**Background**

A rental firm hires out handling cells to packers of food, cosmetics and medicines. It needs a sealed six-axis robot arm that stands hosing down, frequent transport, new operators and an occasional crash. The firm has its own tables and control cabinets, with 200 V servo drives and 24 V for brakes.

**Goals**

- Carry 5 kg, with 630 mm from the first axis to the wrist centre. Load moments: 8.83 N·m on axes 4 and 5, 4.91 N·m on axis 6.
- Speeds, axes 1 to 6: 400, 360, 400, 500, 500 and 800°/s.
- Travel: ±170°, −95 to +135°, 245° in all, ±200°, ±125° and ±2700°.
- Return to a point within ±0.05 mm.
- Bring one signal cable and two 4 mm air lines to the forearm, inside the arm.
- If axis 1 runs into its end at full speed, only cheap parts may need renewing.
- One fitter can change any wearing part on site within a shift.

**Constraints**

- IP67, with an outside that is easy to wash.
- At most 40 kg, so that two people can lift it.
- Base within 270 × 220 mm; arm nowhere wider than 270 mm.
- The tables have four M10 threads at 148 × 146 mm, two 6 mm dowels 156 mm apart, 12 mm behind the front threads, and a 150 × 90 mm opening in the middle for cables from below. The arm must also stand on a flat floor.
- Tool face to ISO 9409-1-A25.
- 300 a year, at a works cost under 12,000 dollars without the cabinet. The maker builds special machines and cuts no gears. No single tool may cost more than 10,000 dollars.

# The design

**What 5 kg asks of each axis**

The wrist moments place the load: 8.83 / (5 × 9.81) = 0.18 m from axis 5, and 4.91 N·m means 0.10 m from axis 6. I split the reach into 50 mm from axis 1 to axis 2, a 270 mm upper arm, and a forearm of 305.94 mm that lies 50 mm off the elbow: 50 + 270 + √(305.94² + 50²) = 630 mm.

Stretched out level, the load hangs 0.76 m from axis 2 and asks 5 × 9.81 × 0.76 = 37 N·m. The links add about 40 N·m, on estimated masses. Axis 3 needs about 33 N·m.

The maker cuts no gears, so the reducers are bought. A planetary one with one arcminute of play would move the wrist 0.00029 × 630 = 0.18 mm, and the allowed band is 0.1 mm wide. I take strain wave reducers. They set the ratings, because a 400 W motor at 3000 rpm gives 1.27 N·m, or 127 N·m through 100:1 before losses.

- Axis 1: 63 N·m rated, 137 peak. It holds no weight. With an estimated 5.1 kg·m² outstretched, the peak gives 27 rad/s².
- Axis 2: 87 rated against about 77.
- Axis 3: 44 against 33.
- Axes 4 and 5: 14 against 8.83 and a little for the wrist itself.
- Axis 6: 5.4 against 4.91, which is the thinnest margin.

The ratios follow from the speeds and a 7000 rpm motor limit. Axis 2 at 360°/s through 100:1 needs 6000 rpm. Axes 1 and 3 at 80:1 need 5333. Axis 4 has 50:1 and a 48:30 belt, and axis 5 has 80:1: both need 6667. Axis 6 needs 6667 through 50:1, and 83 more while axis 5 turns at full speed.

The bearing in reducer 1 carries the arm's tilt, about 90 N·m standing still, and is rated at 258.

**Motors inside a skin that gets hosed**

A motor on the end of axis 3 would start at the reducer's face, 83 mm from the middle, and end at 197. With the other side at 118 that makes 315 mm, over the 270 allowed. So motor 3 lies across the upper arm, below the fork, and drives by a belt. Motor 2 fits on its own axis, in the shoulder drum with its tail in the hollow right pivot, and drives directly.

Each swinging link sits in a fork, with the reducer on one side and a hollow or bored stub with a ball bearing on the other. A one-sided joint would save a bearing, but it would leave no separate way in for the cables at shoulder and elbow, or for the drive of axis 6 at the wrist.

The wrist block is only 60 mm wide and takes no braked motor 85 mm long. Motor 6 therefore lies in the forearm beside motor 5. Its belt turns a shaft on axis 5, and a mitre pair leads the motion forward to a reducer in the nose. Backlash of 0.1 mm at the gears' 8 mm radius, divided by 50, is 0.025 mm at a 100 mm lever. Shims behind both gears set it. No cable crosses axis 5, and that is what allows ±2700° on axis 6.

Every joint has at least one lip seal, and wetted flanges have O-rings. Covers close on 1.5 mm silicone sponge, squeezed to 1 mm when metal bosses round the screws touch. A threaded port in the elbow lets each arm be leak-tested.

**Cables through joints that turn**

A hose pack outside would snag and hold dirt, so reducers 1 and 4 are hollow, with acetal tubes between the leads and the fast input shafts. The leads lie loose and are tied at both ends of each flexing length. Their grade allows ±360° a metre. I estimate 485 mm free at axis 1 (170 / 0.485 = ±351°/m) and 581 mm at axis 4 (±344°/m). These margins are thin, so the real harness must measure at least 472 and 556 mm.

Belts 1 and 4 run round this bundle. So that a belt can be changed without cutting leads, the bundle parts at two connectors, one in the base and one under the right arm cover.

The supply comes up through the table. A socket on the rear plate would make the base 106 + 128 + 29 = 263 mm long before any cable is plugged in. The sockets go underneath, in a well. The main one is 29 mm tall on a seat 30 mm up, so it ends 1 mm above the mounting face and the arm stands on its foot alone.

**Running axis 1 into its end**

Outstretched at 400°/s the arm holds ½ × 5.1 × 6.98² = 124 J. A rigid stop that gives way by 1 mm would see 124 / 0.001 = 124 kN. Instead a lug on the base meets the dog of a steel slider at 180 − 5.5 − 3.25 = 171.25°, and the slider crushes one of two aluminium tubes, 12.7 × 1.24 × 40 mm. The motor may still be pushing. It could give three times its rated torque, 3 × 1.27 × 80 = 305 N·m before losses, so its drive must be limited to 137 / 80 = 1.71 N·m, which also spares the reducer. It then pushes with 137 / 67 = 2.04 kN at most. With a 0.9 mm wall a tube would fold at an estimated 4.4 kN and need 124 / (4.4 − 2.04) = 53 mm, more than its length. The load grows about as the wall to the power 1.5, so 1.24 mm gives about 7 kN and needs 124 / (7 − 2.04) = 25 mm, of some 27 that the tube can fold. By weight, reducer 1's input and the pulleys hold some 12 J more, and the rotor adds to that: over 136 / 4.96 = 27.4 mm, so tubes and track must get longer. Its first fold may take 10.7 kN, which bends the lug with about 140 MPa. Base and turret are therefore heat treated to T6, where A356 yields at about 165. With some 72 MPa of shear that makes √(140² + 3 × 72²) = 188, so the lug must be enlarged or made of steel. One sawn tube is then renewed, but the turret has to come off the base to reach it.

**Shapes for 300 a year**

Motors and reducers take about 12 kg, which leaves 28 for the rest, so the structure is aluminium. Milled from solid, the upper arm would start as a block of 150 × 397 × 174 mm, about 28 kg, mostly turned to chips. Die casting needs tools far above the 10,000 dollar limit. The cost aim therefore settles on sand castings in A356 for the base, turret, upper arm, elbow housing, forearm and all covers. They ask for draft, walls of 4 to 8 mm and 2 mm of stock on milled faces. The two seats of an axis are finished in one set-up.

The wrist block is small and full of bores, so it is milled from 6061. The stubs and the tool flange are 420 stainless steel, hardened and ground where seals and bearings sit. The flat motor plates, the keeper and the bridge are laser-cut; motor 1 hangs on a piece of milled angle. Motors, reducers, belts, bearings, seals, mitre gears and connectors are bought.

**Building it and opening it again**

Reducer 1 goes into the base from above, and motor 1 through the rear window. The turret follows with its stop, then the connector plate with the harness. The upper arm slides into the turret's fork. Its hub and stub go in from the sides, and motor 2 goes in through the stub. Elbow, forearm and wrist follow in turn, and covers close last. Axes 1 to 5 each have two slots for a key that sets zero; on axis 6 a slot in the nose faces the flange's pin hole.

In service the arm covers give access to the harness and belt 3, the forearm covers to belts 5 and 6, and the elbow cap to belt 4. Belts 1 and 4 are the awkward ones. For belt 1 the encoder leads come off the board, so the axes must be zeroed again. For belt 4 the plug in the upper arm is pulled, which parts the encoders of axes 4 to 6 from their backup cell, so these three are zeroed again too.

**Against the brief**

- Payload and moments: met for holding, within the rated torques. Axis 6 has 10% to spare. Heat over a working cycle and the life of the small roller bearing behind the tool flange are to be tested.
- Reach: met, 630 mm.
- Speeds: met on motor speed, 6750 rpm at most against 7000. Lifting outstretched at 360°/s, axis 2 takes 77 × 6.28 = 484 W, so its 400 W motor's short-time torque must be checked.
- Travel: met on axis 1, stopped at 171.25°, and on axis 6, which no cable crosses. Clearance at the ends of axes 2 to 5 isn't shown and must be checked in the model. Cable life at the ends is to be tested.
- Repeatability: to be tested.
- Services to the forearm: met, with one 8-pole socket and two 4 mm outlets.
- Crash on axis 1: not met, by estimate. With the spinning drive a tube needs more than its 27 mm, and the lug may yield. Before release tubes and track must be lengthened, the lug enlarged or made of steel, and the tubes proved on crushed samples. The sum also holds only while the drive keeps motor 1 to 1.71 N·m, a limit that must be set in the firm's cabinets: at 305 N·m the motor would push with 4.55 kN, and the tube would need over 136 / (7 − 4.55) = 55 mm. With the drive cut the arm is braked hardest, at 7000 × 0.067 / 5.1 = 92 rad/s² while the tube folds and at 10,700 × 0.067 / 5.1 = 141 for a moment at its first fold, and a crash test must show that the reducers stand it.
- New operators: not met. Axes 2 to 6 have no hard stop, only the controller's limits. A wrongly set zero shifts these, and the arm could swing into someone, so before release axes 2 and 3 must get fixed stops just past their travel, with buffers that can halt a driven arm. Still to be worked out are the energy about each axis, buffers that take it while motor and weight push on, and room for them between the links. The model doesn't have these stops yet.
- Wearing parts within a shift: to be tested, belt 1 first.
- Transport: not shown. Brakes hold the axes, but grips and a shock test are still to be worked out.
- IP67: to be tested. Washing is to be tested too: the covers are crowned, but their screws lie in hollows, and the heads on the rear plate stand proud.
- Mass: met, 33 to 34 kg of 40.
- Size: met. The base is 238 × 189 mm over its rear screws, within 270 × 220, and the arm is 236 mm wide, within 270.
- Table and floor: met. The foot's holes lie at 148 × 146 mm, its dowels 156 mm apart. The lowest screw head ends 0.5 mm above the mounting face.
- Tool face: met, with four M4 and a 4 mm pin hole on 25 mm and a 31.5 mm pilot.
- Works cost: not costed. Sand castings and laser-cut plates serve it. Three reducers made to order work against it. Quotes must show under 12,000 dollars before release.
- Tool limit: not costed. Sand patterns are chosen for it, and each has yet to be priced against 10,000 dollars.

design.py (build123d, millimetres) builds the pieces and their assembly, and ends with product, the parts list, where each made piece names the folder of its shop programs. Its other words: bodies: what moves as one, the first standing still; joins: how the copies of a body hold; joints: a tree, each at 0 in the pose drawn; couples: gears, screws, belts and cables; cables: drawn only; order: each copy with the way it comes from, and how far; show: about six seconds of the product at work; stands: false if it is held, hung or bolted down; mounted: what a wall, door or bench holds; yearly: how many are made in a year; spec: the ratings, loads, sizes and flows of such a product; drives: what moves each axis; tools: tool points with their payload; unit: two parts of one bought reducer or screw. Part 1 of 5:

FILE: design.py
"""Sealed six-axis arm: 5 kg payload, 630 mm reach, IP67."""
import cmath
import math
from collections import namedtuple
from functools import cache

from build123d import *


# Each link has its own frame: origin on its axis, x forward, z up when the upper arm stands and the forearm is level.
# The drives lie on the left (+y), the harness on the right (-y).
SHOULDER_X, SHOULDER_Z, ARM_LENGTH, ELBOW_OFFSET, FOREARM_LENGTH = 50, 365, 270, 50, 305.94
LEAN, BEND, NOD = -29, 8, 3
DRAFT, STOCK, COVER_WALL, LEAD_IN = 1.5, 2, 4, 0.5
GASKET_T, GASKET_GAP, GASKET_W = 1.5, 1, 3  # closed-cell silicone sponge, squeezed by a third when metal meets metal

# Lofted bodies are rows: station, then half a section (a point on the middle plane, corners as place and y,
# the other point on the middle plane), then the bulge in degrees of each side between two corners.
BASE_ROWS = [
    (12, 105, 96, 40, -3, 92, -53, 88, -78, 46, -88, 3, 5, 2),
    (60, 105, 96, 40, -1, 92, -53, 88, -78, 46, -88, 6, 5, 2),
    (100, 104, 95, 41, 8, 91, -52, 87, -81, 45, -91, 10, 6, 4),
    (140, 101, 92, 41, 20, 90, -49, 86, -87, 44, -98, 15, 9, 13),
    (165, 98, 89, 41, 30, 89, -44, 86, -86, 43, -96, 18, 12, 16),
    (191, 95, 86, 40, 41, 86, -39, 86, -84, 42, -94, 20, 15, 19)]
BASE_TOP, BASE_WALL = 186.5, 7.5
SKIRT = [(19, 8), (22, 4.6), (26, 1.7), (31, -0.8)]  # the blend into the foot: z, and how far it stands out from the body
FOOT_T, FOOT_CORNER, FOOT_FRONT, FOOT_SIDE, FOOT_ROUND = 21, 84, 106, 94.5, 9
BOX_HALF, BOX_BOTTOM, BOX_TOP, BOX_BACK, BOX_LEAN = 57, 10, 168, -125, 2.5
BOX_ROOF = [(-85, 179), (-45, 184)]
SEAM_Z = 189
TURRET_ROWS = [
    (185, 95, 86, 40, 39, 86, -41, 86, -94, 20, 15),
    (205, 95, 85, 44, 47, 87, -34, 88, -94, 16, 13),
    (222, 96, 84, 52, 55, 89, -28, 90, -92, 13, 11),
    (238, 96, 84, 64, 64, 91, -22, 92, -88, 10, 10),
    (251, 94, 84, 76, 72, 93, -18, 94, -82, 7, 10),
    (261, 92, 86, 85, 78, 95, -15, 95, -74, 5, 9),
    (269.5, 91, 88, 90, 83, 96.5, -13, 96.5, -58, 4, 10)]
LEDGE_Z, LEDGE_SLOPE = 269, 0.096  # the turret's ledge under the shoulder covers, at x = 0
CHEEK_IN, CHEEK_OUT = 77, 89
CHEEK_RIM = [(77, 266), (87, 278), (97, 300), (109, 331), (116, 365), (116, 395), (110, 412), (92, 423), (70, 431), (48, 433),
             (26, 431), (4, 424), (-12, 413), (-17, 395), (-17, 365), (-12, 333), (-11, 302), (-13, 280), (-13, 264), (2, 257), (30, 257), (58, 259)]
CHEEK_CREASE = [(74, 267), (83, 278), (93, 300), (104, 331), (110, 365), (107, 388), (100, 402), (86, 412), (68, 418), (49, 420),
                (30, 418), (13, 412), (-1, 402), (-9, 388), (-12, 365), (-8, 333), (-7, 302), (-10, 280), (-10, 265), (3, 259), (30, 259), (57, 261)]
SHOULDER_CROWN = [(230, 30, 95), (272, 35, 101.5), (320, 44, 107.5), (365, 49, 109.5), (440, 50, 107)]  # z, x and y of the crown's ridge
SHOULDER_CROWN_R = 300
SADDLE = [(-110, 265), (52, 265), (59, 282), (77, 282), (85, 263), (97, 236), (106, 215), (135, 215), (135, 450), (-110, 450)]
SADDLE_CORNER, SADDLE_ROUND = 9, 7
# channels for the two lower screws of a shoulder cover: they run on down the turret
CHANNELS = [[(71, 293), (104, 299), (68, 222), (45, 222)], [(-22, 283), (3, 284), (-13, 222), (-38, 222)]]
CHANNEL_Y, CHANNEL_RISE = 93.6, -0.05

DRUM_HALF, DRUM_BAND, DRUM_STEP, ARM_OUT, FORK_IN = 75.5, 55, 83.5, 87, 65
ARM_OUTLINE = [(0, -70), (35, -61), (61, -35), (70, 0), (62, 33), (45, 58), (34, 82), (28, 100), (25, 120), (25, 142), (29, 168), (39, 192), (52, 220), (62, 250), (64, 276),
               (60, 300), (46, 318), (22, 327), (-4, 326), (-28, 319), (-49, 303), (-62, 273), (-71, 236), (-76, 195), (-79, 150), (-80, 112), (-79, 75), (-75, 35), (-70, -3), (-60, -36), (-35, -61)]
ARM_RIM = [(0, -56), (28, -48), (48, -28), (56, 0), (49, 27), (30, 48), (10, 70), (7, 92), (22, 116), (24, 142), (28, 168), (38, 192), (51, 220), (61, 250), (63, 276),
           (59, 299), (45, 317), (22, 326), (-4, 325), (-27, 318), (-48, 302), (-61, 273), (-70, 236), (-75, 195), (-78, 150), (-79, 112), (-74, 75), (-67, 35), (-58, -2), (-48, -29), (-28, -48)]
ARM_COVER_FOOT = 88
ARM_COVER_RIM = [(-12, 72), (7, 92), *ARM_RIM[8:26], (-75, 78), (-60, 62), (-35, 60)]
ARM_COVER_CREASE = [(-18, 76), (-6, 96), (-2, 120), (6, 143), (18, 167), (31, 192), (43, 217), (50, 240), (50, 258), (44, 270), (33, 275), (17, 274), (0, 269), (-19, 260),
                    (-35, 249), (-47, 230), (-56, 206), (-63, 178), (-67, 148), (-70, 114), (-68, 82), (-56, 68), (-35, 66)]
ARM_CROWN = [(50, -38, 116), (130, -34, 118), (220, -8, 117), (340, 10, 109)]
ARM_CROWN_R, ARM_COVER_ROLL = 500, 15
FORK_FLOOR = [(-100, 143), (-56, 163.5), (2, 163.5), (25, 139), (45, 118), (85, 118), (85, 345), (-100, 345)]  # it falls away at the back, where the forearm turns over it
FORK_ROUND = 14

NOSE_X, ELBOW_HALF, BARREL_R = 41, 63, 50  # NOSE_X: the axis 4 seam
ELBOW_ROWS = [
    (-101, 7, 4, 8, -6, 8, -9, 25),
    (-96, 22, 13, 24, -10, 24, -18, 20),
    (-85, 42, 27, 37, -15.5, 37, -28.5, 16),
    (-66, 62, 40, 45, -21, 44, -38, 13),
    (-40, 77, 51, 48, -26, 45, -48, 12),
    (-10, 89, 61, 48, -29, 42, -56, 13),
    (15, 95, 66, 47, -25, 39, -54, 15),
    (32, 99, 69, 46, -14, 35, -44, 19),
    (44, 100, 70, 46, 4, 30, -12, 24)]
ELBOW_WALL = 5
CAP_TILT, CAP_DISTANCE = 28, 51  # the cap's seam: its lean, and how far it lies from axis 3
TEST_PORT_ANGLE, TEST_PORT_R, TEST_PORT_D, TEST_PORT_RECESS = -35, 60, 29, (20, 3)  # boss of the leak test plug, on the belly
BELLY_RIB = [(0, 12, 56), (-57, 10, 53)]  # from that boss to the right cheek: y, half width and radius

FOREARM_OUT, WRIST_GAP, FOREARM_COVER_X, FOREARM_TIP = 42, 31, 68, 347
FOREARM_ROWS = [
    (38.5, 50, 26, 42.4, 14, 48, -10, 49, -26, 42.4, -50, 7, 14, 10),
    (68, 51, 36, 42.4, 17, 53, -12, 54, -40, 42.4, -52, 12, 10, 16),
    (100, 53, 45, 42.4, 20, 59, -14, 60, -49, 42.4, -55, 19, 8, 22),
    (135, 54, 50, 42.4, 24, 63, -17, 64, -53, 42.4, -57, 23, 6, 24),
    (170, 54, 51, 42.4, 27, 65, -23, 65, -55, 42.4, -59, 24, 5, 24),
    (205, 53, 51, 42.4, 31, 64, -31, 64, -56, 42.4, -59, 23, 6, 23),
    (250, 50, 48, 42.4, 34, 60, -43, 59, -56, 42.4, -58.5, 20, 8, 19),
    (290, 45, 43, 42.4, 28, 58, -40, 57, -50, 42.4, -52.5, 19, 9, 16),
    (320, 38, 36, 42.4, 19, 57, -32, 55.5, -40, 42.4, -42.5, 19, 9, 14),
    (337, 27, 25, 42.4, 12, 54, -24, 53, -31, 42.4, -33.5, 17, 6, 13),
    (347, 11, 9, 42.4, 4, 48, -14, 48, -19, 42.4, -21, 12, 5, 10)]
FOREARM_REAR, FOREARM_WALL = 41.7, 5
ROOT_X, ROOT_ROUND = 244, 8
COVER_DOTS, COVER_DOT_D = [(160, 30, 61.3), (171, 30, 62.2)], 4  # two small hollows in the right forearm cover: x, z and the y of the floor
FOREARM_FORK = [(ROOT_X, -30), (ROOT_X, 30), (230, 48), (205, 70), (365, 70), (365, -75), (205, -75), (230, -50)]

# cover screws: x, z, and where each scoop runs out
SHOULDER_SCREWS = [(105, 408, -2.5, 2.5), (-6, 409, 2.5, 2.5), (81, 287, 0, 0), (-4, 276, 0, 0)]
ARM_SCREWS = [(55, 287, -1, -1), (24, 175, 0, 0), (11, 110, -2, 1), (-73, 113, 0, 2), (-68, 202, 1, -1), (-46, 294, 4, -3)]
FOREARM_SCREWS = [(82, 34, -2, -2), (134, 44, -5, 0), (214, 45, -7, 0), (290, 37, -7, 1), (333, -27, -1, 1), (254, -50, -5, 0), (167, -49, -7, 0), (82, -39, -2, 2)]
CAP_SCREWS = [(side * u, v, side * du, dv) for u, v, du, dv in ((43, 32, 1, 0), (39, -44, 5, -3)) for side in (1, -1)]
SEAT_T, SEAT_STOCK = 4, 0.8  # a cover's thickness under its screws
STOPS = {3: 5.2, 4: 6.5}  # bosses round a cover's screws, which bear on the link through the gasket

INDEX_W, INDEX_DEPTH = 4, 2  # on each axis a key drops into two milled slots when it stands at zero
INDEX_BOSS = (10, 51, 18)  # round the slots of axis 4: z, y and diameter of its face

# A reducer's z = 0 is the face of its flange toward the input; its output looks along +z. A case that a seal runs on is nickel-plated and ground there.
# Reducers 2, 3 and 5 are made to order. 3 and 5 have short cups (17 and 12.5 long, 63.5 and 43.2 across), and their ring gears are cut in the case.
Reducer = namedtuple("Reducer", "od t pcd n m low_d low top_d top out_d out_z out_pcd out_n out_m shaft_d bore end_d end")
REDUCER_1 = Reducer(115, 9, 102, 12, 4, 90, 27.5, 90, 18, 76, 21, 57, 12, 4, 35, 29, 42, 33.5)
REDUCER_2 = Reducer(107, 8, 97, 10, 4, 86, 20, 86, 16, 68, 24.5, 52, 8, 6, 26, 14, 26, 19.5)
REDUCER_3 = Reducer(90, 8, 81, 12, 3, 64, 4, 70, 30.5, 54, 33.5, 42, 8, 4, 14, 0, 14, 16)
REDUCER_4 = Reducer(84, 7, 74, 12, 3, 64, 28.5, 64, 17.6, 54, 20, 40, 12, 3, 24, 19, 32, 35.5)
REDUCER_5 = Reducer(63, 3, 56, 9, 3, 40, 1.5, 48, 23.5, 32, 26, 23, 6, 4, 8, 0, 8, 9.5)
SPIGOT_2, SPIGOT_3, SPIGOT_5 = (50, 4), (30, 5), (12, 4)  # on the case of reducer 2 and the outputs of 3 and 5: they centre in bores that are finished in line with the opposite bearing's seat
DOWEL_H, REAMER_TIP = 4, 0.5  # a reducer's dowels stand out so far; a blind hole is this much deeper than its pressed pin
# A dowel beside a pilot only clocks. Loose dowels are diamond pins, relieved toward the pilot, and turret and wrist block take their reducers' dowels in radial slots
DIAMOND_LAND, DIAMOND_PRESS, DOWEL_FLOAT = 0.25, 0.02, 0.5  # a diamond head's lands, as a share of its diameter; its shank's interference; the room at each end of that slot
DiamondPin = namedtuple("DiamondPin", "d head shank_d shank")  # diameter and length of each end; it is shut in between its shoulder and a blind hole's floor
HUB_DOWEL, CUP_DOWEL = DiamondPin(4, 4.5, 3, 5), DiamondPin(3, 10.5, 2, 3.5)
CUP_OD, CUP_W, CUP_PCD, CUP_PD, CUP_DEPTH, CUP_BOSS, CUP_BORE, CUP_BOSS_PCD, CUP_HUB, CUP_HUB_H = 50, 6, 44, 35.56, 18.5, 23, 11, 17, 14.6, 4
CUP_LIP = (38, 36.4, 1.5)  # the circular spline's pilot on each face: diameter, bore and height
Motor = namedtuple("Motor", "watts frame length tail tail_d pilot pcd m shaft_d shaft plugs")  # plugs: their place behind the face, or None on the tail's end
MOTOR_400, MOTOR_100 = Motor(400, 60, 114, 64, 52, 50, 70, 4, 14, 25, None), Motor(100, 40, 95, 45, 34, 30, 46, 3, 8, 15, (69, 69))
MOTOR_400_SIDE, MOTOR_60 = MOTOR_400._replace(plugs=(42, 27)), MOTOR_100._replace(watts=60, length=85, plugs=(59, 59))
MOTOR_PILOT_H, FLAT, MOTOR_HUB_WEB, MOTOR_SLIDE = 2.5, 0.5, 5, 1.5
KEYS = {8: (3, 1.2), 14: (5, 2)}  # DIN 6885, by shaft: width, and height over the shaft
Belt = namedtuple("Belt", "pitch width teeth driven driver")
BELT_1, BELT_3, BELT_4, BELT_5, BELT_6 = Belt(5, 9, 60, 32, 32), Belt(3, 9, 128, 30, 30), Belt(3, 6, 73, 48, 30), Belt(3, 6, 124, 20, 20), Belt(3, 6, 87, 20, 20)
TOOTH_FORMS = {3: (0.381, 1.28, 2.1), 5: (0.572, 2.16, 3.5)}  # HTD: tips under the pitch line, groove depth and width
MITRE_MODULE, MITRE_TEETH, MITRE_BACK, SMALL_SHAFT = 0.8, 20, 18.5, 6
MITRE_SHIM = (8, 0.5)  # between each gear and its bearing; it is picked from 0.1 to 0.9 in steps of 0.05, so that the gear's apex lies within 0.03 of the wrist's centre
MITRE_SEAT = MITRE_BACK + MITRE_SHIM[1]
Ring = namedtuple("Ring", "d od w")  # bearings and seals; the narrow seals are made to size
SEAL_1, SEAL_2, SEAL_3, SEAL_3_STUB, SEAL_4 = Ring(150, 170, 8), Ring(90, 110, 7), Ring(70, 85, 7), Ring(50, 68, 7), Ring(64, 80, 7)
SEAL_5, SEAL_5_STUB, SEAL_6, PINION_SEAL = Ring(48, 56, 4), Ring(35, 47, 4), Ring(31.5, 39, 3.5), Ring(SMALL_SHAFT, 11, 4)
BEARING_2, BEARING_3, BEARING_5, BEARING_6, BEARING_686 = Ring(90, 106, 8), Ring(50, 65, 7), Ring(35, 44, 5), Ring(25, 41, 8), Ring(6, 13, 5)
SINK, SLIP, PRESS, PASS = 0.5, 0.03, 0.07, 0.04  # a seal's depth; a shaft's clearance and interference; room for a bearing seat to pass a bore
SMALL_SEAT, SNUG = BEARING_686.od - 0.01, 0.02  # outer rings sit in N7 seats
STUB_5_D = BEARING_5.d - SNUG  # bearing 5 is the wrist's floating bearing: the stub slides into it, greased, and no force goes through the balls
CORD, GLAND_H, GLAND_W = 1, 0.8, 1.8  # an O-ring under each flange that water reaches, squeezed by a fifth
PITCHES, HEADS, CLEAR = {2.5: 0.45, 3: 0.5, 4: 0.7, 5: 0.8, 6: 1, 10: 1, 16: 1.5, 20: 1, 24: 1.5}, {3: 5.5, 4: 7, 5: 8.5, 6: 10}, {3: 3.4, 4: 4.5, 5: 5.5, 6: 6.6}
THIN_PLATE, SMALL_MOTOR_PLATE, BIG_MOTOR_PLATE = 3.04, 4.76, 6.35  # the motor plates are aluminium, and lead the heat into the castings

# axis 1
NECK_D, NECK_TOP, DECK_T, BELT_1_Z = 144, 198, 12, 158
# Motor 1 hangs on an angle, whose two ears are screwed to posts from the rear window; shims between them tighten the belt.
POST_X, POST_Y, POST_Z, POST_D, POST_LENGTH, BELT_SHIM = -104, 36.5, 152, 11, 18, (24, 11, 1.5)
ANGLE_LEGS, ANGLE_HALF, ANGLE_Z, EAR_GAP, EAR_TOP, EAR_HOLE = (76.2, 25.4), 42, 145, 44, 158, 5.3
HATCH, HATCH_SEAT, HATCH_DEPTH = (-84, 70, 48, 8.5), (-92, 78, 59, 14), 7.5  # x from, x to, half width, corner
WINDOW_HALF, WINDOW_Z, WINDOW_CORNER, REAR_PLATE = 45, (17, 159.5), 5, (112, 155, 10)
TURRET_DECK, TURRET_WALL, TURRET_CEILING, LID_Z, LID_BORE, LID_D, LID_T, LID_PCD = 229, 8, 257, 263.5, 72, 92, 3, 82
Tube = namedtuple("Tube", "od bore length flange pcd")
TUBE_1, TUBE_4, TUBE_FLANGE, BUSH_T = Tube(28.5, 25, 83, 43.5, 35.5), Tube(18.5, 15, 83, 31.5, 24.5), 3, 5
# The stop: at 171.25 degrees either way a lug on the base meets the dog of a slider in the turret, which then crushes one of two aluminium tubes.
# A tube folds at about 7 kN and takes the outstretched arm's 124 J in 25 mm, even while the motor pushes with 137 N m, to which its drive must be limited; it is renewed after a crash. Angles are half widths.
# Its first fold may take 10.7 kN, so the castings of base and turret are heat treated to T6.
STOP_LUG, STOP_DOG = (58.5, 70.5, 5.5, 7.5), (60.5, 72, 3.25, 9.5)  # from and to what radius, angle, height
BUFFER, BUFFER_R, BUFFER_ANGLE = (12.7, 1.24, 40), 67, 30  # diameter, wall and length; where its middle lies
STOP_BOSS, STOP_Z, STOP_TRACK, STOP_PLAY = (56, 60), 208, (59, 80.5, 3.5), 0.1  # the boss: inner radius and angle; the track in it: radii and corner
KEEPER, KEEPER_SLOT, KEEPER_SCREW, THIN_SHEET = (58.5, 80.5, 57), (72.5, 27.5), (76.5, 53), 1.52  # radii and angles
FOOT_BOLT, FOOT_DOWEL, BOLT_SEAT = (74, 73), (62, 78), (19.5, 63, 12, 9)  # a bolt's seat: z, its cutter's diameter and width, and its reach past the bolt
# The connector plate. Its sockets sit in a well and its air inlets in two recesses, all above the mounting face: the arm stands on its foot,
# and only the cables' plugs and the hoses pass through an opening in the table
PLATE_FLANGE, PLATE_TOP = 3, 16  # it is this low under motor 1
WELL_Z, WELL_TOP, WELL_WALL, WELL_BACK = 30, 41.5, 3, -37  # the sockets' seat, and the top of the roof over it
WELL_BAY, WELL_BLEND = (-46, 8, 20), 12  # beside motor 1 the well runs further back, for the signal socket: x, and from and to what y its wall slants
AIR_RECESS, AIR_SHELF = (18, 14), (-27, 22)  # a recess's diameter and z; the edge (y) and the top of the shelf that the inlets are screwed into
MAIN_SOCKET_AT, SIGNAL_SOCKET_AT, BASE_AIR = (16.5, -20), (-29, 26), [(-50, -34), (-70, -34)]
BASE_EARTH_AT, BRACKET_SCREWS = (-10, 30), [(0, 29), (0, 39)]
BRACKET_X, BRACKET_NECK, BRACKET_END, BRACKET_BEND, BRACKET_HEAD, BRACKET_NOTCH = 52, 22, 44.5, 4, (28, 17), 7
LANE_PITCH, LANE_TURN, BUNDLE_R, BASE_TIE_Z = 4.1, 235, 11.4, WELL_TOP + 90  # the harness: its cables' pitch, how its flat side is turned, its half width and its first tie
# The harness parts at a plug in the base and at one in the upper arm, so that belts 1 and 4 can be passed over its ends.
HARNESS_PLUG, PLUG_FOOT, PLUG_SCREWS, BASE_PLUG_Z = (32, 20, 16), (3, 26), [(-7, -21), (7, -21)], WELL_TOP + 50  # each half's size; the socket's foot: thickness and length
HOSE_UNION = (9, 32)  # the air hoses part at their inlets, and at two unions that are tied to the upper arm's plug: diameter and length
BOARD_SIZE, BOARD_V, STANDOFF_D, STANDOFF_H = (86, 68, 1.6), 52, 5, 6
BOARD_HOLES = [(x, y) for x in (-26, 26) for y in (-27, 27)]
ENCODER_SOCKETS, SIGNAL_HEADER, CELL_AT = [*((-38, y) for y in (24, 8, -8, -24)), (38, -24), (38, -8)], (38, 17), (0, -11)
MAIN_SOCKET_TAIL, UNION_TAIL, LEVER = 12, 13, (12, 31, 25, 1.3)  # the locking lever: its pivot's height, its grip's reach and height, and its thickness
MAIN_SOCKET, MAIN_SOCKET_HOLES, MAIN_SOCKET_CUT = (93, 43, 73, 29), [(x, y) for x in (-41.5, 41.5) for y in (-16, 16)], (62, 35, 3.5)  # size 10 B
# axis 2
REDUCER_2_Y, MOTOR_2_Y, HUB_OD, HUB_PCD, HUB_T, STUB_2_T, STUB_2_BORE = 50, 22, 110, 100, 5, 2.5, 84
SLEEVE_BORE, SLEEVE_OD, SLEEVE_END, SHOULDER_TIE = 54.4, 58.4, 30, (72, 27, 13.7)  # the tie: y, radius and drop of its bight
GUIDE_FLANGE, GUIDE_EARS, GUIDE_RIBS, GUIDE_GAP, GUIDE_T = (88, 4), (30, 150, 210, 330), (3, 13), 48, 3  # flange: diameter, thickness; ribs: thickness, length; the harness's gap: half its angle
TURRET_EARTH_AT = (6, 302)
# axis 3
POCKET_Y, BELT_3_Y, MOTOR_3_X, STUB_3_OD, STUB_3_PCD, STUB_3_T, STUB_3_BORE, ELBOW_INSIDE, ELBOW_ROOM = 75, 94, -32, 72, 61, 6, 42, 42.5, 43.5
MOTOR_3_WINDOW, ARM_ROOF = (31.5, 32), [(-1, 158.5), (-56, 158.5), (-73, 150.5)]
ARM_TIE_X, ARM_TIE_Z, ARM_TIE_R, ARM_EARTH_AT, ARM_EARTH_Y = -52, 213, 9.5, (3, 141), 78.5
ARM_PLUG_AT, MOTOR_TIE = (-18, 184), (-28, 65, 11.6, 37)  # the tie round motor 3's tail: y, where its bight points, and the bight's radius and drop
# axis 4
REDUCER_4_X, NOSE_RELIEF, BELT_4_X, MOTOR_4_SEAT, MOTOR_4_POSTS, FOREARM_INSIDE = 48, 114, 14, 9.3, [(-34, 33), (34, 33)], 80
ELBOW_GUIDE_Y, ELBOW_GUIDE_SCREWS, ELBOW_GUIDE, ELBOW_TIE, ELBOW_EARTH_AT = -22, [(-26, -13.5), (-26, 13.5)], (34, 18, 2), (-22, 9), (25.5, -8)  # the tie: x and radius
ACCESS_X, ACCESS_LID, ACCESS_SCREWS = ROOT_X - 1.5, (55, 58, 3, 7), [(y, z) for y in (-20, 20) for z in (-21.5, 21.5)]
# axes 5 and 6
WRIST_SEAT_Y, WRIST_BELT_Y, STUB_5_OD, STUB_5_PCD, STUB_5_T, WRIST_INSIDE, CHAMBER_D = 40, 49.5, 54, 45, 3, 13, 32
FOREARM_WINDOW, WRIST_PLATE, WRIST_PLATE_Y, WRIST_PLATE_SLOTS = (86, 230, 22), (21, 31), 40.5, [(x, z) for x in (-12, 12) for z in (-26.5, 26.5)]
FOREARM_EARTH_AT, FOREARM_TIE_X, FOREARM_TIE_R, BRIDGE = (112, -29), 121, 7.5, (18, 66, 28)  # the bridge that the harness is tied to: width, length, and z of its screws
COIL_R, COIL_X = 32, 94  # the harness winds twice round axis 4, from here to that tie
WRIST_HALF, WRIST_R, WRIST_FRONT, NOSE_SIZE, NOSE_ROUND, NOSE_SEAM, NOSE_FRONT, NOSE_SCREW = 30, 31, 46, 56, 3, 53, 77.5, 22.5
WRIST_LANDS = {1: 61, -1: 55}  # only these rounds of the wrist block run close to the fork, whose faces are machined there
CUP_X, WASHER_T, WRIST_PLUG_RING, WRIST_PLUG_D, WRIST_PLUG_M, PLUG_T = 43.5, THIN_SHEET, 48, 34, 24, 5
FLANGE_X, FLANGE_D, FLANGE_PCD, FLANGE_BORE, FLANGE_BORE_DEPTH = 85, 31.5, 25, 16, 4.5  # ISO 9409-1-A25
COLLAR_D, COLLAR_X = 37, (77.5, 81)
USER_SOCKET_X, USER_AIR_X, USER_SEAT_Z, AIR_SEAT_Z = 116, (157, 173), 52, 55.5
TIE_W, TIE_T, TIE_HEAD, TIE_EYE, TIE_EYE_T = 3.6, 1.2, (4.6, 6.4, 6.2), 4.4, 1.8  # cable ties
LUG_W, LUG_T, LUG_END, LUG_TUBE, LUG_BORE, LUG_BARREL, LOCK_WASHER_T = 8, 1.6, 14, 4.2, 2.6, 7, 0.5  # the earth's ring terminals and washers
SIGNAL_SOCKET, USER_SOCKET = (20, 14, 25, 23, 24), (16, 9, 18, 14, 22)  # M23 and M12 sockets: thread, its length, hexagon, barrel, height


def even(rows, count):
    """Rows at even steps, on curves that pass through the given ones and never overshoot them."""
    steps = [math.hypot(b[0] - a[0], max(abs(v - u) for u, v in zip(a[1:], b[1:]))) for a, b in zip(rows, rows[1:])]
    rates = [[(v - u) / h for u, v in zip(a, b)] for a, b, h in zip(rows, rows[1:], steps)]
    slopes = [rates[0], *([2 * p * q / (p + q) if p * q > 0 else 0 for p, q in zip(a, b)] for a, b in zip(rates, rates[1:])), rates[-1]]
    out = []
    for i in range(count):
        s, k = i * sum(steps) / (count - 1), 0
        while k < len(steps) - 1 and s > steps[k]:
            s, k = s - steps[k], k + 1
        t, h = s / steps[k], steps[k]
        out.append([(1 + 2 * t) * (1 - t) ** 2 * a + t * (1 - t) ** 2 * h * p + t * t * (3 - 2 * t) * b + t * t * (t - 1) * h * q
                    for a, b, p, q in zip(rows[k], rows[k + 1], slopes[k], slopes[k + 1])])
    return out


def half_section(row):
    """A row's corners, as place + y j, and the bulge of each side. The end sides leave the parting with draft."""
    n = (len(row) - 2) // 3
    corners = [complex(row[1]), *(complex(*row[2 + 2 * k:4 + 2 * k]) for k in range(n)), complex(row[2 + 2 * n])]
    first = cmath.phase((corners[1] - corners[0]) / 1j) - math.radians(DRAFT)
    last = cmath.phase(-1j / (corners[-1] - corners[-2])) - math.radians(DRAFT)
    return corners, [first, *map(math.radians, row[3 + 2 * n:]), last]


def sculpted(rows, place, wall=0, count=20):
    """A smooth body through rows, alike on both sides; with a wall, the room inside it. place(station, u, y) is a point."""
    rows = even(rows, count)
    halves, wires = [half_section(row) for row in rows], []
    for i, (corners, bulges) in enumerate(halves):
        if wall:
            before, after = max(i - 1, 0), min(i + 1, count - 1)
            ways = [(b - a) / abs(b - a) for a, b in zip(corners, corners[1:])]
            arrive = [1j, *(w * cmath.rect(1, b) for w, b in zip(ways, bulges))]
            leave = [*(w * cmath.rect(1, -b) for w, b in zip(ways, bulges)), -1j]
            moved = []
            for k, (p, a, b) in enumerate(zip(corners, arrive, leave)):
                inward = 1j * (a + b) / abs(a + b)
                slope = ((halves[after][0][k] - halves[before][0][k]) / inward).real / (rows[after][0] - rows[before][0])
                moved.append(p + inward * wall * min(math.hypot(1, slope), 2.2) * 2 / abs(a + b))
            corners = [complex(moved[0].real), *moved[1:-1], complex(moved[-1].real)]
        sides = []
        for a, b, bulge in zip(corners, corners[1:], bulges):
            arm = (b - a) / (3 * math.cos(bulge / 2) ** 2)
            sides.append([a, a + arm * cmath.rect(1, -bulge), b - arm * cmath.rect(1, bulge), b])
        sides += [[p.conjugate() for p in side[::-1]] for side in sides[::-1]]
        wires.append(Wire([Edge.make_bezier(*(place(rows[i][0], p.real, p.imag) for p in side)) for side in sides]))
    return Solid.make_loft(wires)


def upright(z, x, y):
    return Vector(x, y, z)


def lying(x, z, y):
    return Vector(x, y, z)


def inset(points, by):
    """An outline (x, z, anticlockwise) moved inward."""
    p = [complex(*q) for q in points]
    ways = [(b - a) / abs(b - a) + (c - b) / abs(c - b) for a, b, c in zip([p[-1], *p], p, [*p[1:], p[0]])]
    return [((q := b + 1j * by * w / abs(w)).real, q.imag) for b, w in zip(p, ways)]


def loop(points, y, like=None):
    """A smooth closed outline through points (x, z) at y, paced like another so that the two loft point to point."""
    like, run = like or points, [0]
    for a, b in zip(like, [*like[1:], like[0]]):
        run.append(run[-1] + math.dist(a, b))
    curve = Edge.make_spline([Vector(x, y, z) for x, z in points], periodic=True, parameters=run).geom_adaptor()
    ends = [(Vector(curve.Value(u)), Vector(curve.DN(u, 1))) for u in run]
    return Wire([Edge.make_bezier(a, a + da * (v - u) / 3, b - db * (v - u) / 3, b) for (a, da), (b, db), u, v in zip(ends, ends[1:], run, run[1:])])


def side_plane(y, side=1):
    """A plane across a link at y, looking outward on that side; see across() for places on it."""
    return Plane((0, side * y, 0), x_dir=(1, 0, 0), z_dir=(0, side, 0))


def across(points, side=1):
    return [(p[0], -side * p[1]) for p in points]


def prism(points, y0, y1, corner=0, edge=0):
    """An outline (x, z) drawn from y0 to y1, with round corners and round edges."""
    with BuildPart() as part:
        with BuildSketch(Plane.XZ.offset(-y0)) as outline:
            Polygon(*points, align=None)
            if corner:
                fillet(outline.vertices(), corner)
        extrude(amount=y1 - y0, dir=(0, 1, 0))
        if edge:
            fillet(part.faces().filter_by(Axis.Y).edges(), edge)
    return part.part


def turned(profile, plane=Plane.XY):
    """A profile (diameter, z) turned about the plane's z."""
    with BuildPart() as part:
        with BuildSketch(Plane(plane.origin, x_dir=plane.x_dir, z_dir=-plane.y_dir)):
            Polygon(*[(d / 2, z) for d, z in profile], align=None)
        revolve(axis=Axis(plane.origin, plane.z_dir))
    return part.part


def rod(d, z0, z1, plane=Plane.XY):
    return Solid.make_cylinder(d / 2, abs(z1 - z0), plane.offset(min(z0, z1)))


def slab(x0, x1, y0, y1, z0, z1):
    return Solid.make_box(x1 - x0, y1 - y0, z1 - z0, Plane((x0, y0, z0)))


def crowned(rim, crease, y0, ridge, radius, wall=0):
    """A cover's body: flanks that rise from the rim at y0 to a crease, under a shallow crown. With a wall, its room."""
    ridge = even(ridge, 24)

    def height(x, z):
        _, middle, top = min(ridge, key=lambda row: abs(row[0] - z))
        return top - (x - middle) ** 2 / (2 * radius)

    top, wires = max(row[2] for row in ridge) + 1, []
    for k in range(6):
        y, ring = y0 - bool(wall) + (top - y0) * k / 5, []
        for (rx, rz), (cx, cz) in zip(rim, crease):
            rise = height(cx, cz) - y0
            t = (y - y0) / rise
            share, steep = (0.45 * t + 0.55 * t * t, 0.45 + 1.1 * t) if t < 1 else (1 + 1.2 * (t - 1), 1.5)
            ring.append((rx + (cx - rx) * share, rz + (cz - rz) * share, math.hypot(1, 0.85 * steep * math.dist((rx, rz), (cx, cz)) / rise)))
        points = [p[:2] for p in ring]
        points = [(x + (u - x) * f, z + (v - z) * f) for (x, z, f), (u, v) in zip(ring, inset(points, wall))]
        wires.append(loop(points, y, rim))
    roof = []
    for z, middle, top in ridge[::3] + ridge[-1:]:
        top, sag = top - wall, 130 ** 2 / (2 * radius)
        a, b = Vector(middle - 130, top - sag, z), Vector(middle + 130, top - sag, z)
        low = Vector(0, 40 - a.Y, 0)
        roof.append(Wire([Edge.make_bezier(a, Vector(middle, top + sag, z), b), Edge.make_line(b, b + low), Edge.make_line(b + low, a + low), Edge.make_line(a + low, a)]))
    return Solid.make_loft(wires) & Solid.make_loft(roof)


def scoops(screws, y, d, wall=0, oval=0):
    """The hollows that sink cover screws, from their seats at y outward; with a wall, the bosses behind them. Oval ones are longer by so much at each end."""
    def ring(x, z, dx, dz, t):
        middle, r = (x + dx * max(t, 0), y + 16 * t, z + dz * max(t, 0)), d / 2 + wall + (math.hypot(dx, dz) + 0.8) * max(t, -0.05)
        if oval:
            return Wire.make_ellipse(r + oval, d / 2 + wall + 3 * max(t, 0), Plane(middle, x_dir=(dx, 0, dz), z_dir=(0, 1, 0)))
        return Wire.make_circle(r, Plane(middle, x_dir=(0.6, 0, 0.8), z_dir=(0, 1, 0)))
    return [Solid.make_loft([ring(*screw, t) for t in (-0.6 * bool(wall), 3)], True) for screw in screws]


def pads(screws, y, d):
    """They carry the scoops' floors out to where a cover's flank has fallen away."""
    return [turned([(0, y + 0.5), (d + 0.2, y + 0.5), (d - 0.2, y + SEAT_T + 1.5), (0, y + SEAT_T + 1.5)], Plane((x, 0, z), x_dir=(1, 0, 0), z_dir=(0, 1, 0))) for x, z, *_ in screws]


def channel(outline, floor, rise=0, wall=0):
    """A flat channel in the turret's flank, with sloping sides; its floor comes out by rise for each mm down."""
    def ring(points, lift):
        return Wire.make_polygon([(x, floor + lift + rise * (LEDGE_Z - z), z) for x, z in points])
    points = outline[::-1]
    return Solid.make_loft([ring(inset(points, -1.4 * wall), -8 * bool(wall)), ring(inset(points, -14 - 1.4 * wall), 20)], True)


def ledge(lift, draft, y=CHEEK_OUT):
    """All that lies above the turret's ledge, outside the left cheek."""
    def ring(y):
        z = LEDGE_Z + lift + (y - CHEEK_OUT) * math.tan(math.radians(draft))
        return Wire.make_polygon([(-60, y, z - 60 * LEDGE_SLOPE), (140, y, z + 140 * LEDGE_SLOPE), (140, y, 460), (-60, y, 460)])
    return Solid.make_loft([ring(y), ring(130)], True)


def both(*solids):
    return [*solids, *(s.mirror(Plane.XZ) for s in solids)]


def drafted(points, half, inward=0):
    """An outline (x, z) with straight sides that leans in from the parting on both sides."""
    rings = [(inset(points, inward + 1.4 * half * math.tan(math.radians(DRAFT))), -half), (inset(points, inward), 0)]
    rings.append((rings[0][0], half))
    return Solid.make_loft([Wire.make_polygon([(x, y, z) for x, z in ring]) for ring, y in rings], True)


REAR_FACE = Plane((BOX_BACK, 0, BOX_BOTTOM), x_dir=(0, -1, 0), z_dir=(-math.cos(math.radians(BOX_LEAN)), 0, math.sin(math.radians(BOX_LEAN))))
CAP = Rot(0, CAP_TILT, 0) * Rot(0, 0, 90)  # the cap's frame in the elbow's: like the other covers, it looks along its y
CAP_FACE = Plane(CAP * side_plane(CAP_DISTANCE).location)
AXIS_4 = Plane((0, 0, ELBOW_OFFSET), x_dir=(0, 1, 0), z_dir=(1, 0, 0))


def base_skirt():
    _, front, *corners, back = BASE_ROWS[0][:9]
    corners = [complex(x, y) for x, y in zip(corners[::2], corners[1::2])]
    return sculpted([(z, front + out, *(v for p in corners for q in [p + out * p / abs(p)] for v in (q.real, q.imag)), back - out, *BASE_ROWS[0][9:]) for z, out in SKIRT], upright, count=5)


@cache
def base_skin(stock=0):
    """The base's outside, with stock on top; as it is cast, on its underside and rear face too."""
    def box_ring(y, drop, draft):
        extra = 1.5 * stock - draft
        low, high = ((BOX_BACK - extra + (z - BOX_BOTTOM) * math.tan(math.radians(BOX_LEAN)), z) for z in (BOX_BOTTOM + abs(y) / 45, BOX_TOP - drop * 3 - 0.42 * extra))
        roof = [high, *((x, z - drop * (1.6 - k)) for k, (x, z) in enumerate(BOX_ROOF))]
        corners = [Vector(x, y, z) for x, z in (roof[-1], (-45, low[1]), low, high)]
        return Wire([Edge.make_three_point_arc(*(Vector(x, y, z) for x, z in roof)), *(Edge.make_line(a, b) for a, b in zip(corners, corners[1:]))])

    with BuildPart() as skin:
        with BuildSketch(Plane.XY.offset(-2 * stock)) as foot:
            with BuildLine():
                c = FOOT_CORNER
                ThreePointArc((c, -c), (FOOT_FRONT, 0), (c, c))
                ThreePointArc((c, c), (0, FOOT_SIDE), (-c, c))
                ThreePointArc((-c, c), (-FOOT_FRONT, 0), (-c, -c))
                ThreePointArc((-c, -c), (0, -FOOT_SIDE), (c, -c))
            make_face()
            fillet(foot.vertices(), FOOT_ROUND)
        extrude(amount=SKIRT[-1][0] + 2 * stock + 1)
        low = -1.9 * stock or -5
        add(drafted([(-150, low), (150, low), (150, FOOT_T + 2), (-150, FOOT_T + 2)], 100) + base_skirt(), mode=Mode.INTERSECT)
        add(sculpted(BASE_ROWS, upright, count=12))
        lean_in = 0.7 * stock
        add(Solid.make_loft([box_ring(-BOX_HALF, 3, lean_in), box_ring(5 - BOX_HALF, 1.2, lean_in * 0.9), box_ring(0, 0, 0),
                             box_ring(BOX_HALF - 5, 1.2, lean_in * 0.9), box_ring(BOX_HALF, 3, lean_in)], True))
        add(turned([(0, 172), (16, 172), (12, BASE_TOP + 1), (0, BASE_TOP + 2)], Plane((-97, 0, 0))))  # index lug of axis 1
    return skin.part


def turret_point(z, x, y):
    """The turret's sections lean more and more, until the last lies in the ledge."""
    return Vector(x, y, z + x * LEDGE_SLOPE * (z - TURRET_ROWS[0][0]) / (TURRET_ROWS[-1][0] - TURRET_ROWS[0][0]))


@cache
def turret_skin():
    with BuildPart() as skin:
        add(sculpted(TURRET_ROWS, turret_point, count=14))
        add(Solid.make_loft([loop(inset(CHEEK_RIM, (abs(y) - CHEEK_OUT) / 45), y, CHEEK_RIM) for y in (-CHEEK_OUT - STOCK, 0, CHEEK_OUT + STOCK)], True))
        add(both(*(channel(outline, CHANNEL_Y, CHANNEL_RISE) for outline in CHANNELS)), mode=Mode.SUBTRACT)
        add(turned([(0, SEAM_Z - 2), (16, SEAM_Z - 1), (10, 200), (0, 204)], Plane((-94, 0, 0))))  # index lug of axis 1
    return skin.part


@cache
def saddle():
    return prism(SADDLE, -CHEEK_IN, CHEEK_IN, corner=SADDLE_CORNER, edge=SADDLE_ROUND)


@cache
def shoulder_cover_body(wall=0):
    y = CHEEK_OUT + GASKET_GAP
    with BuildPart() as body:
        add(crowned(CHEEK_RIM, CHEEK_CREASE, y, SHOULDER_CROWN, SHOULDER_CROWN_R, wall))
        add(ledge(0.8 + wall, DRAFT, y - 5), mode=Mode.INTERSECT)
        if not wall:
            add(pads(SHOULDER_SCREWS[:2], y, 10))
        add([*scoops(SHOULDER_SCREWS[:2], y + SEAT_T + SEAT_STOCK, 10, wall, oval=7), *(channel(outline, y + SEAT_T + SEAT_STOCK, 0, wall) for outline in CHANNELS)], mode=Mode.SUBTRACT)
    return body.part


@cache
def arm_skin():
    rings = [(ARM_RIM, ARM_OUT + STOCK), (ARM_OUTLINE, DRUM_BAND), (inset(ARM_OUTLINE, -1), 0)]
    rings += [(points, -y) for points, y in rings[1::-1]]
    return Solid.make_loft([loop(points, y, ARM_OUTLINE) for points, y in rings], True)


def drum_relief(stock=0):
    """What the turret's left cheek sweeps: the arm is narrow there."""
    corners = [(DRUM_HALF + stock, -100), (110, -100), (110, 98), (DRUM_HALF + STOCK, DRUM_STEP), *[(DRUM_HALF, DRUM_STEP)] * (not stock)]
    return Solid.extrude(Face(Wire.make_polygon([(-120, y, z) for y, z in corners])), (240, 0, 0))


@cache
def arm_fork():
    return prism(FORK_FLOOR, -FORK_IN, FORK_IN, corner=FORK_ROUND + 4, edge=FORK_ROUND)


@cache
def arm_cover_body(wall=0):
    y, foot, roll = ARM_OUT + GASKET_GAP, ARM_COVER_FOOT + wall, ARM_COVER_ROLL
    with BuildPart() as body:
        with BuildSketch(Plane.YZ.offset(-100)):  # the lower end rolls over into the crown
            with BuildLine():
                top = ARM_CROWN[1][2] + 2 - wall
                Polyline((top, foot + roll + 6), (top + 8, 345), (70, 345), (70, foot - 0.3), (top - roll - 2, foot + 0.7))
                Bezier((top - roll - 2, foot + 0.7), (top - 3, foot + 1.5), (top, foot + roll + 6))
            make_face()
        extrude(amount=200)
        add(crowned(ARM_COVER_RIM, ARM_COVER_CREASE, y, ARM_CROWN, ARM_CROWN_R, wall), mode=Mode.INTERSECT)
        if not wall:
            add(pads(ARM_SCREWS, y, 10))
        add(scoops(ARM_SCREWS, y + SEAT_T + SEAT_STOCK, 10, wall), mode=Mode.SUBTRACT)
    return body.part


@cache
def elbow_body(wall=0):
    rows = ELBOW_ROWS if not wall else [(-101 + wall, *(0.5 * (a + b) for a, b in zip(ELBOW_ROWS[0][1:], ELBOW_ROWS[1][1:]))), (-91, 31, 19, 31, -14, 31, -25, 18), *ELBOW_ROWS[2:]]
    return sculpted(rows, lying, wall, count=22)


@cache
def forearm_body(wall=0):
    return sculpted(FOREARM_ROWS if not wall else [*FOREARM_ROWS[:-1], (FOREARM_TIP - wall, 20, 18, 42.4, 8, 52, -19, 51.5, -26, 42.4, -28, 15, 5, 12)], lying, wall, count=30)


@cache
def forearm_fork():
    return prism(FOREARM_FORK, -WRIST_GAP, WRIST_GAP, corner=ROOT_ROUND + 2, edge=ROOT_ROUND)


def forearm_step(gap, draft, y=FOREARM_OUT):
    """All that lies ahead of the forearm's step, outside its left face."""
    x = FOREARM_COVER_X + gap
    return Solid.extrude(Face(Wire.make_polygon([(x, y, -80), (380, y, -80), (380, 86, -80), (x + 44 * math.tan(math.radians(draft)), 86, -80)])), (0, 0, 160))

@cache
def forearm_cover_body(wall=0):
    y = FOREARM_OUT + GASKET_GAP
    with BuildPart() as body:
        add(forearm_body(wall))
        add(forearm_step(0.6 + wall, DRAFT, y - 2 * bool(wall)), mode=Mode.INTERSECT)
        if not wall:
            add(pads(FOREARM_SCREWS, y, 8))
        add(scoops(FOREARM_SCREWS, y + SEAT_T + SEAT_STOCK, 8, wall), mode=Mode.SUBTRACT)
        if wall:  # room over the flange of reducer 5
            add(turned([(0, y - 2), (REDUCER_5.od + 4.5, y - 2), (REDUCER_5.od + 4, y + 2), (0, y + 2)], on_axis(0, 1, FOREARM_LENGTH)))
    return body.part


@cache
def cap_body(wall=0):
    y = CAP_DISTANCE + GASKET_GAP
    with BuildPart() as body:
        add(CAP.inverse() * elbow_body(wall))
        add(slab(-80, 80, y - bool(wall), 130, -120, 120), mode=Mode.INTERSECT)
        if not wall:
            add(pads(CAP_SCREWS, y, 8))
        add(scoops(CAP_SCREWS, y + SEAT_T + SEAT_STOCK, 8, wall), mode=Mode.SUBTRACT)
    return body.part


# Machined features. Each lies on a plane whose z points out of the metal.
Bore = namedtuple("Bore", "plane steps")  # steps from the mouth inward: diameter, depth, and True for a lead-in
Holes = namedtuple("Holes", "plane spots d depth")  # drilled
Tapped = namedtuple("Tapped", "plane spots m depth through", defaults=[False])
Spots = namedtuple("Spots", "plane spots d")  # spot faces, which end in the plane
Slot = namedtuple("Slot", "plane a b depth w", defaults=[INDEX_DEPTH, INDEX_W])  # for the index key or a dowel, between two centres


def ring_of(pcd, n, start=0):
    return [(pcd / 2 * math.cos(a), pcd / 2 * math.sin(a)) for a in (math.radians(start + 360 * k / n) for k in range(n))]


def flange_ring(unit):
    return ring_of(unit.pcd, unit.n, 180 / unit.n)


def output_ring(unit):
    return ring_of(unit.out_pcd, unit.out_n, 180 / unit.out_n)


def dowel_hole(plane, unit, pcd, depth=DOWEL_H + 1):
    """For the dowel in a reducer's flange or output."""
    return Holes(plane, [(pcd / 2, 0)], unit.m, depth)


def motor_ring(motor):
    return ring_of(motor.pcd, 4, 45)


def on_axis(y, side=1, x=0, z=0):
    return Plane((x, side * y, z), x_dir=(1, 0, 0), z_dir=(0, side, 0))


def facing_down(z):
    return Plane((0, 0, z), x_dir=(1, 0, 0), z_dir=(0, 0, -1))


def along_x(x, way=1, z=0):
    return Plane((x, 0, z), x_dir=(0, 1, 0), z_dir=(way, 0, 0))


def drill_depth(tapped):
    return tapped.depth if tapped.through else tapped.depth + 2 * PITCHES[tapped.m]


def bore_profile(steps):
    profile, z = [(0, 3)], 3
    for k, (d, depth, *lead) in enumerate(steps):
        if lead:
            profile += [(d + 2 * LEAD_IN, z), (d + 2 * LEAD_IN, 0)][:1 + (k == 0)] + [(d, min(z, 0) - LEAD_IN)]
        else:
            profile.append((d, z))
        profile.append((d, z := -depth))
    return [*profile, (0, z)]


def cuts(*features):
    """The solids that these features take away."""
    solids = []
    for f in features:
        if isinstance(f, Bore):
            solids.append(turned(bore_profile(f.steps), f.plane))
            continue
        if isinstance(f, Slot):
            with BuildPart() as slot:
                with BuildSketch(f.plane.offset(-f.depth)):
                    SlotCenterPoint(((f.a[0] + f.b[0]) / 2, (f.a[1] + f.b[1]) / 2), f.b, f.w)
                extrude(amount=f.depth + 2)
            solids.append(slot.part)
            continue
        if isinstance(f, Spots):
            profile = [(0, 0), (f.d, 0), (f.d, 5), (0, 5)]
        elif isinstance(f, Holes) or f.through:
            profile = [(0, 1), (f[2], 1), (f[2], -f.depth), (0, -f.depth)]
        else:
            core, end = f.m - PITCHES[f.m], -drill_depth(f)
            profile = [(0, 1), (f.m, 1), (f.m, -f.depth), (core, -f.depth), (core, end), (0, end - 0.18 * core)]
        tool = turned(profile)
        solids += [f.plane.location * Pos(x, y) * tool for x, y in f.spots]
    return solids


def gland(d, start=0):
    """The step in a pilot bore's mouth that takes an O-ring."""
    return d + 2 * GLAND_H, start + GLAND_W, True


def belt_span(belt):
    """The distance between a belt's two axes."""
    free = belt.pitch * (belt.teeth - (belt.driven + belt.driver) / 2)
    return (free + math.sqrt(free ** 2 - 2 * (belt.pitch * (belt.driven - belt.driver) / math.pi) ** 2)) / 4


def rounded_pad(x0, x1, half, corner, z0, z1):
    with BuildPart() as pad:
        with BuildSketch(Plane.XY.offset(z0)):
            with Locations(((x0 + x1) / 2, 0)):
                RectangleRounded(x1 - x0, 2 * half, corner)
        extrude(amount=z1 - z0)
    return pad.part


def opening(shape, margin, plane, z0, z1):
    """A round-cornered opening (middle, length, width, corner) on a plane, grown by a margin."""
    middle, length, width, corner = shape
    with BuildPart() as room:
        with BuildSketch(plane.offset(z0)):
            with Locations(middle):
                RectangleRounded(length + 2 * margin, width + 2 * margin, corner + margin)
        extrude(amount=z1 - z0)
    return room.part


def box_outline(x0, x1, z0, z1):
    return [(x0, z0), (x1, z0), (x1, z1), (x0, z1)]


def polar(r, angle, aside=0):
    """The point at a radius and an angle, moved aside along the tangent."""
    point = complex(r, aside) * cmath.rect(1, math.radians(angle))
    return point.real, point.imag


def sector(r0, r1, half):
    """A piece of a ring, half an angle to each side of x."""
    with BuildSketch() as piece:
        Circle(r1)
        if r0:
            Circle(r0, mode=Mode.SUBTRACT)
        Polygon((0, 0), *(polar(2 * r1, half * k / 2) for k in range(-2, 3)), align=None, mode=Mode.INTERSECT)
    return piece.sketch


def stop_arc(r0, r1, reach, corner):
    """A piece of a ring whose ends are square to the two buffers, and lie so far past their middles."""
    with BuildSketch() as piece:
        Circle(r1)
        Circle(r0, mode=Mode.SUBTRACT)
        Polygon(*(polar(r, side * BUFFER_ANGLE, side * reach) for r, side in ((r0 - 15, -1), (2 * r1, -1), (2 * r1, 1), (r0 - 15, 1))), align=None, mode=Mode.INTERSECT)
        fillet(piece.vertices().filter_by(lambda v: abs(v.Y) > 1), corner)
    return piece.sketch


def stop_lug_outline():
    x0, x1, half, _ = STOP_LUG
    return [(x, side * x * math.tan(math.radians(half))) for x, side in ((x0, -1), (x1, -1), (x1, 1), (x0, 1))]


SIDES = (1, -1)
BASE_BORE = Bore(Plane.XY.offset(NECK_TOP), [(REDUCER_1.low_d, DECK_T + 2, True)])
BASE_REDUCER_TAPS = Tapped(BASE_BORE.plane, flange_ring(REDUCER_1), 4, DECK_T + 1, True)
BASE_REDUCER_DOWEL = dowel_hole(BASE_BORE.plane, REDUCER_1, REDUCER_1.pcd)
BASE_INDEX = Slot(Plane.XY.offset(BASE_TOP), (-108, 0), (-96, 0))
BASE_POST_FACES = Spots(along_x(POST_X, -1, POST_Z), [(side * POST_Y, 0) for side in SIDES], POST_D + 2)
BASE_POST_TAPS = Tapped(*BASE_POST_FACES[:2], 5, 11)
BASE_HATCH_TAPS = Tapped(facing_down(HATCH_DEPTH), [(x, side * (HATCH[2] + 6.5)) for x in (-68, -26, 16, 58) for side in SIDES], 4, 8.5)
BASE_REAR_TAPS = Tapped(REAR_FACE, [(side * (WINDOW_HALF + 6.5), v) for v in (15, 79, 143) for side in SIDES], 4, 8.5)
HATCH_OPENING = ((sum(HATCH[:2]) / 2, 0), HATCH[1] - HATCH[0], 2 * HATCH[2], HATCH[3])
REAR_OPENING = ((0, sum(WINDOW_Z) / 2 - BOX_BOTTOM), 2 * WINDOW_HALF, WINDOW_Z[1] - WINDOW_Z[0], WINDOW_CORNER)
GASKET_SEATS, GASKET_SEAT_W = [(BASE_HATCH_TAPS.plane, HATCH_OPENING), (REAR_FACE, REAR_OPENING)], GASKET_W + 0.3
BASE_BOLT_HOLES = Holes(facing_down(0), [(a * FOOT_BOLT[0], b * FOOT_BOLT[1]) for a in SIDES for b in SIDES], 12, FOOT_T + 2)  # for M10, coarse series: the dowels locate the foot
BASE_DOWEL_HOLES = Holes(facing_down(0), [(FOOT_DOWEL[0], side * FOOT_DOWEL[1]) for side in SIDES], 6, FOOT_T + 2)
BOLT_SEAT_CENTRES = [(x + math.copysign(out, x), y + math.copysign(out, y)) for x, y in BASE_BOLT_HOLES.spots for out in [(BOLT_SEAT[1] / 2 - BOLT_SEAT[3]) * math.sqrt(0.5)]]


@cache
def base_room():
    floor, ceiling = FOOT_T + 1, BASE_TOP - 9
    with BuildPart() as room:
        add(sculpted(BASE_ROWS, upright, BASE_WALL, count=12))
        add(slab(-120, 120, -120, 120, floor, ceiling), mode=Mode.INTERSECT)
        add(rod(NECK_D - 18, ceiling - 5, NECK_TOP - DECK_T))
        add(prism([(-150, WINDOW_Z[0]), (-60, WINDOW_Z[0]), (-60, ceiling - 2), (-88, ceiling - 6), (-116, WINDOW_Z[1]), (-150, WINDOW_Z[1])], -WINDOW_HALF, WINDOW_HALF, edge=WINDOW_CORNER))
        add(both(rod(POST_D, POST_X - STOCK, POST_X + POST_LENGTH, Plane((0, POST_Y, POST_Z), z_dir=(1, 0, 0)))), mode=Mode.SUBTRACT)
        add(both(slab(POST_X + 1.5, POST_X + POST_LENGTH - 1, POST_Y - 1, WINDOW_HALF + 1, POST_Z - POST_D / 2 + 0.5, ceiling)), mode=Mode.SUBTRACT)
    return room.part


def make_base():
    with BuildPart() as base:
        add(base_skin())
        add(slab(-150, 150, -150, 150, BASE_TOP, 250), mode=Mode.SUBTRACT)
        add(rod(NECK_D, BASE_TOP - 1, NECK_TOP))
        chamfer(base.faces().sort_by(Axis.Z)[-1].edges(), LEAD_IN)
        with BuildSketch(BASE_BORE.plane):
            Polygon(*stop_lug_outline(), align=None)
        extrude(amount=STOP_LUG[3])
        add(base_room(), mode=Mode.SUBTRACT)
        add([rounded_pad(*HATCH_SEAT, -1, HATCH_DEPTH), rounded_pad(*HATCH, 0, FOOT_T + 3)], mode=Mode.SUBTRACT)
        add([*cuts(BASE_BORE, BASE_POST_FACES), *(opening(shape, GASKET_SEAT_W, plane, -GASKET_GAP, 1) for plane, shape in GASKET_SEATS)], mode=Mode.SUBTRACT)
        add(cuts(BASE_REDUCER_TAPS, BASE_POST_TAPS, BASE_HATCH_TAPS, BASE_REAR_TAPS, BASE_BOLT_HOLES, BASE_DOWEL_HOLES), mode=Mode.SUBTRACT)
        add([*cuts(BASE_REDUCER_DOWEL, BASE_INDEX), *(rod(BOLT_SEAT[1], 0, BOLT_SEAT[2], Plane((x, y, BOLT_SEAT[0]))) for x, y in BOLT_SEAT_CENTRES)], mode=Mode.SUBTRACT)
    return base.part


OUTPUT_1 = NECK_TOP + REDUCER_1.out_z - SEAM_Z  # how deep the turret sits over its reducer
TURRET_BORE = Bore(facing_down(SEAM_Z), [(SEAL_1.od, SEAL_1.w + SINK, True), (SEAL_1.od - 8, STOP_Z - SEAM_Z), (2 * STOP_BOSS[0], OUTPUT_1 - 2),
                                         (REDUCER_1.out_d, OUTPUT_1, True), (REDUCER_1.shaft_d + 5, OUTPUT_1 + 2), (TUBE_1.od, TURRET_DECK - SEAM_Z + 2)])
TURRET_TUBE_TAPS = Tapped(facing_down(SEAM_Z + OUTPUT_1 + 2), ring_of(TUBE_1.pcd, 2, -LANE_TURN), 3, TURRET_DECK - SEAM_Z - OUTPUT_1, True)
TURRET_DECK_SEAT = Bore(Plane.XY.offset(TURRET_DECK + STOCK), [(67, STOCK)])
TURRET_OUTPUT_HOLES = Holes(facing_down(SEAM_Z + OUTPUT_1), output_ring(REDUCER_1), CLEAR[4], 11)
TURRET_OUTPUT_DOWEL = Slot(TURRET_OUTPUT_HOLES.plane, *((REDUCER_1.out_pcd / 2 + side * DOWEL_FLOAT, 0) for side in SIDES), DOWEL_H + 1, REDUCER_1.m)
STOP_FACE, SEAL_1_CORE = Plane((0, 0, STOP_Z), x_dir=(-1, 0, 0), z_dir=(0, 0, -1)), SEAL_1.od - 13
TURRET_KEEPER_TAPS = Tapped(STOP_FACE, [polar(KEEPER_SCREW[0], side * KEEPER_SCREW[1]) for side in SIDES], 3, 7.5)
TURRET_INDEXES = [Slot(TURRET_BORE.plane, *BASE_INDEX[1:]), Slot(Plane((SHOULDER_X, 0, CHEEK_RIM[9][1])), (0, CHEEK_IN - 4), (0, CHEEK_IN + 5), 3)]
TURRET_LID_BORE = Bore(Plane.XY.offset(LID_Z + 1.5), [(LID_D + 2, 1.5), (LID_BORE, LID_Z + 2.5 - TURRET_CEILING, True)])
TURRET_LID_TAPS = Tapped(Plane.XY.offset(LID_Z), ring_of(LID_PCD, 4), 3, 5.8)
CHEEKS = {side: on_axis(CHEEK_OUT, side, SHOULDER_X, SHOULDER_Z) for side in SIDES}
TURRET_BORES = {1: Bore(CHEEKS[1], [gland(SEAL_2.d), (SEAL_2.d + PASS, CHEEK_OUT - CHEEK_IN + STOCK + 1)]),
                -1: Bore(CHEEKS[-1], [(HUB_OD + 1, STUB_2_T), gland(SEAL_2.d, STUB_2_T), (SEAL_2.d + PASS, CHEEK_OUT - CHEEK_IN + STOCK + 1)])}
TURRET_HUB_TAPS = {1: Tapped(CHEEKS[1], ring_of(HUB_PCD, 12, 15), 4, 8.5), -1: Tapped(CHEEKS[-1].offset(-STUB_2_T), ring_of(HUB_PCD, 6), 3, 6.3)}
TURRET_HUB_DOWEL = Holes(CHEEKS[1], [(HUB_PCD / 2, 0)], HUB_DOWEL.d, HUB_DOWEL.head + REAMER_TIP)
TURRET_GUIDE_TAPS, TURRET_EARTH_TAP = TURRET_HUB_TAPS[-1]._replace(spots=[polar(HUB_PCD / 2, angle) for angle in GUIDE_EARS]), Tapped(side_plane(CHEEK_OUT, -1), [TURRET_EARTH_AT], 4, 7.5)
TURRET_COVER_TAPS = {side: Tapped(side_plane(CHEEK_OUT, side), across(SHOULDER_SCREWS, side), 4, 8.5) for side in SIDES}
DUCT_X, DUCT = (28, 59), [(-92, 279), (-87.5, 279), (-84, 272), (-78, 246), (-52, 246), (-60, 263), (-77, 286), (-81, 292), (-82, 305), (-92, 305)]
DUCT_HUMP = [(-80, 260), (-52, 260), (-52, 264), (-72, 290), (-80, 293)]
HUMP_DROP = 2.5  # the hump's rear end falls away, where the upper arm leans back over it


def sideways(points, x0, x1):
    """An outline (y, z) drawn from x0 to x1."""
    return Solid.extrude(Face(Wire.make_polygon([(x0, y, z) for y, z in points])), (x1 - x0, 0, 0))


def duct_hump():
    stations = [(DUCT_X[0] - 5, HUMP_DROP), (DUCT_X[0], 0), (DUCT_X[1] + 6, 0)]
    return Solid.make_loft([Wire.make_polygon([(x, y, z - drop) for y, z in DUCT_HUMP]) for x, drop in stations], True)
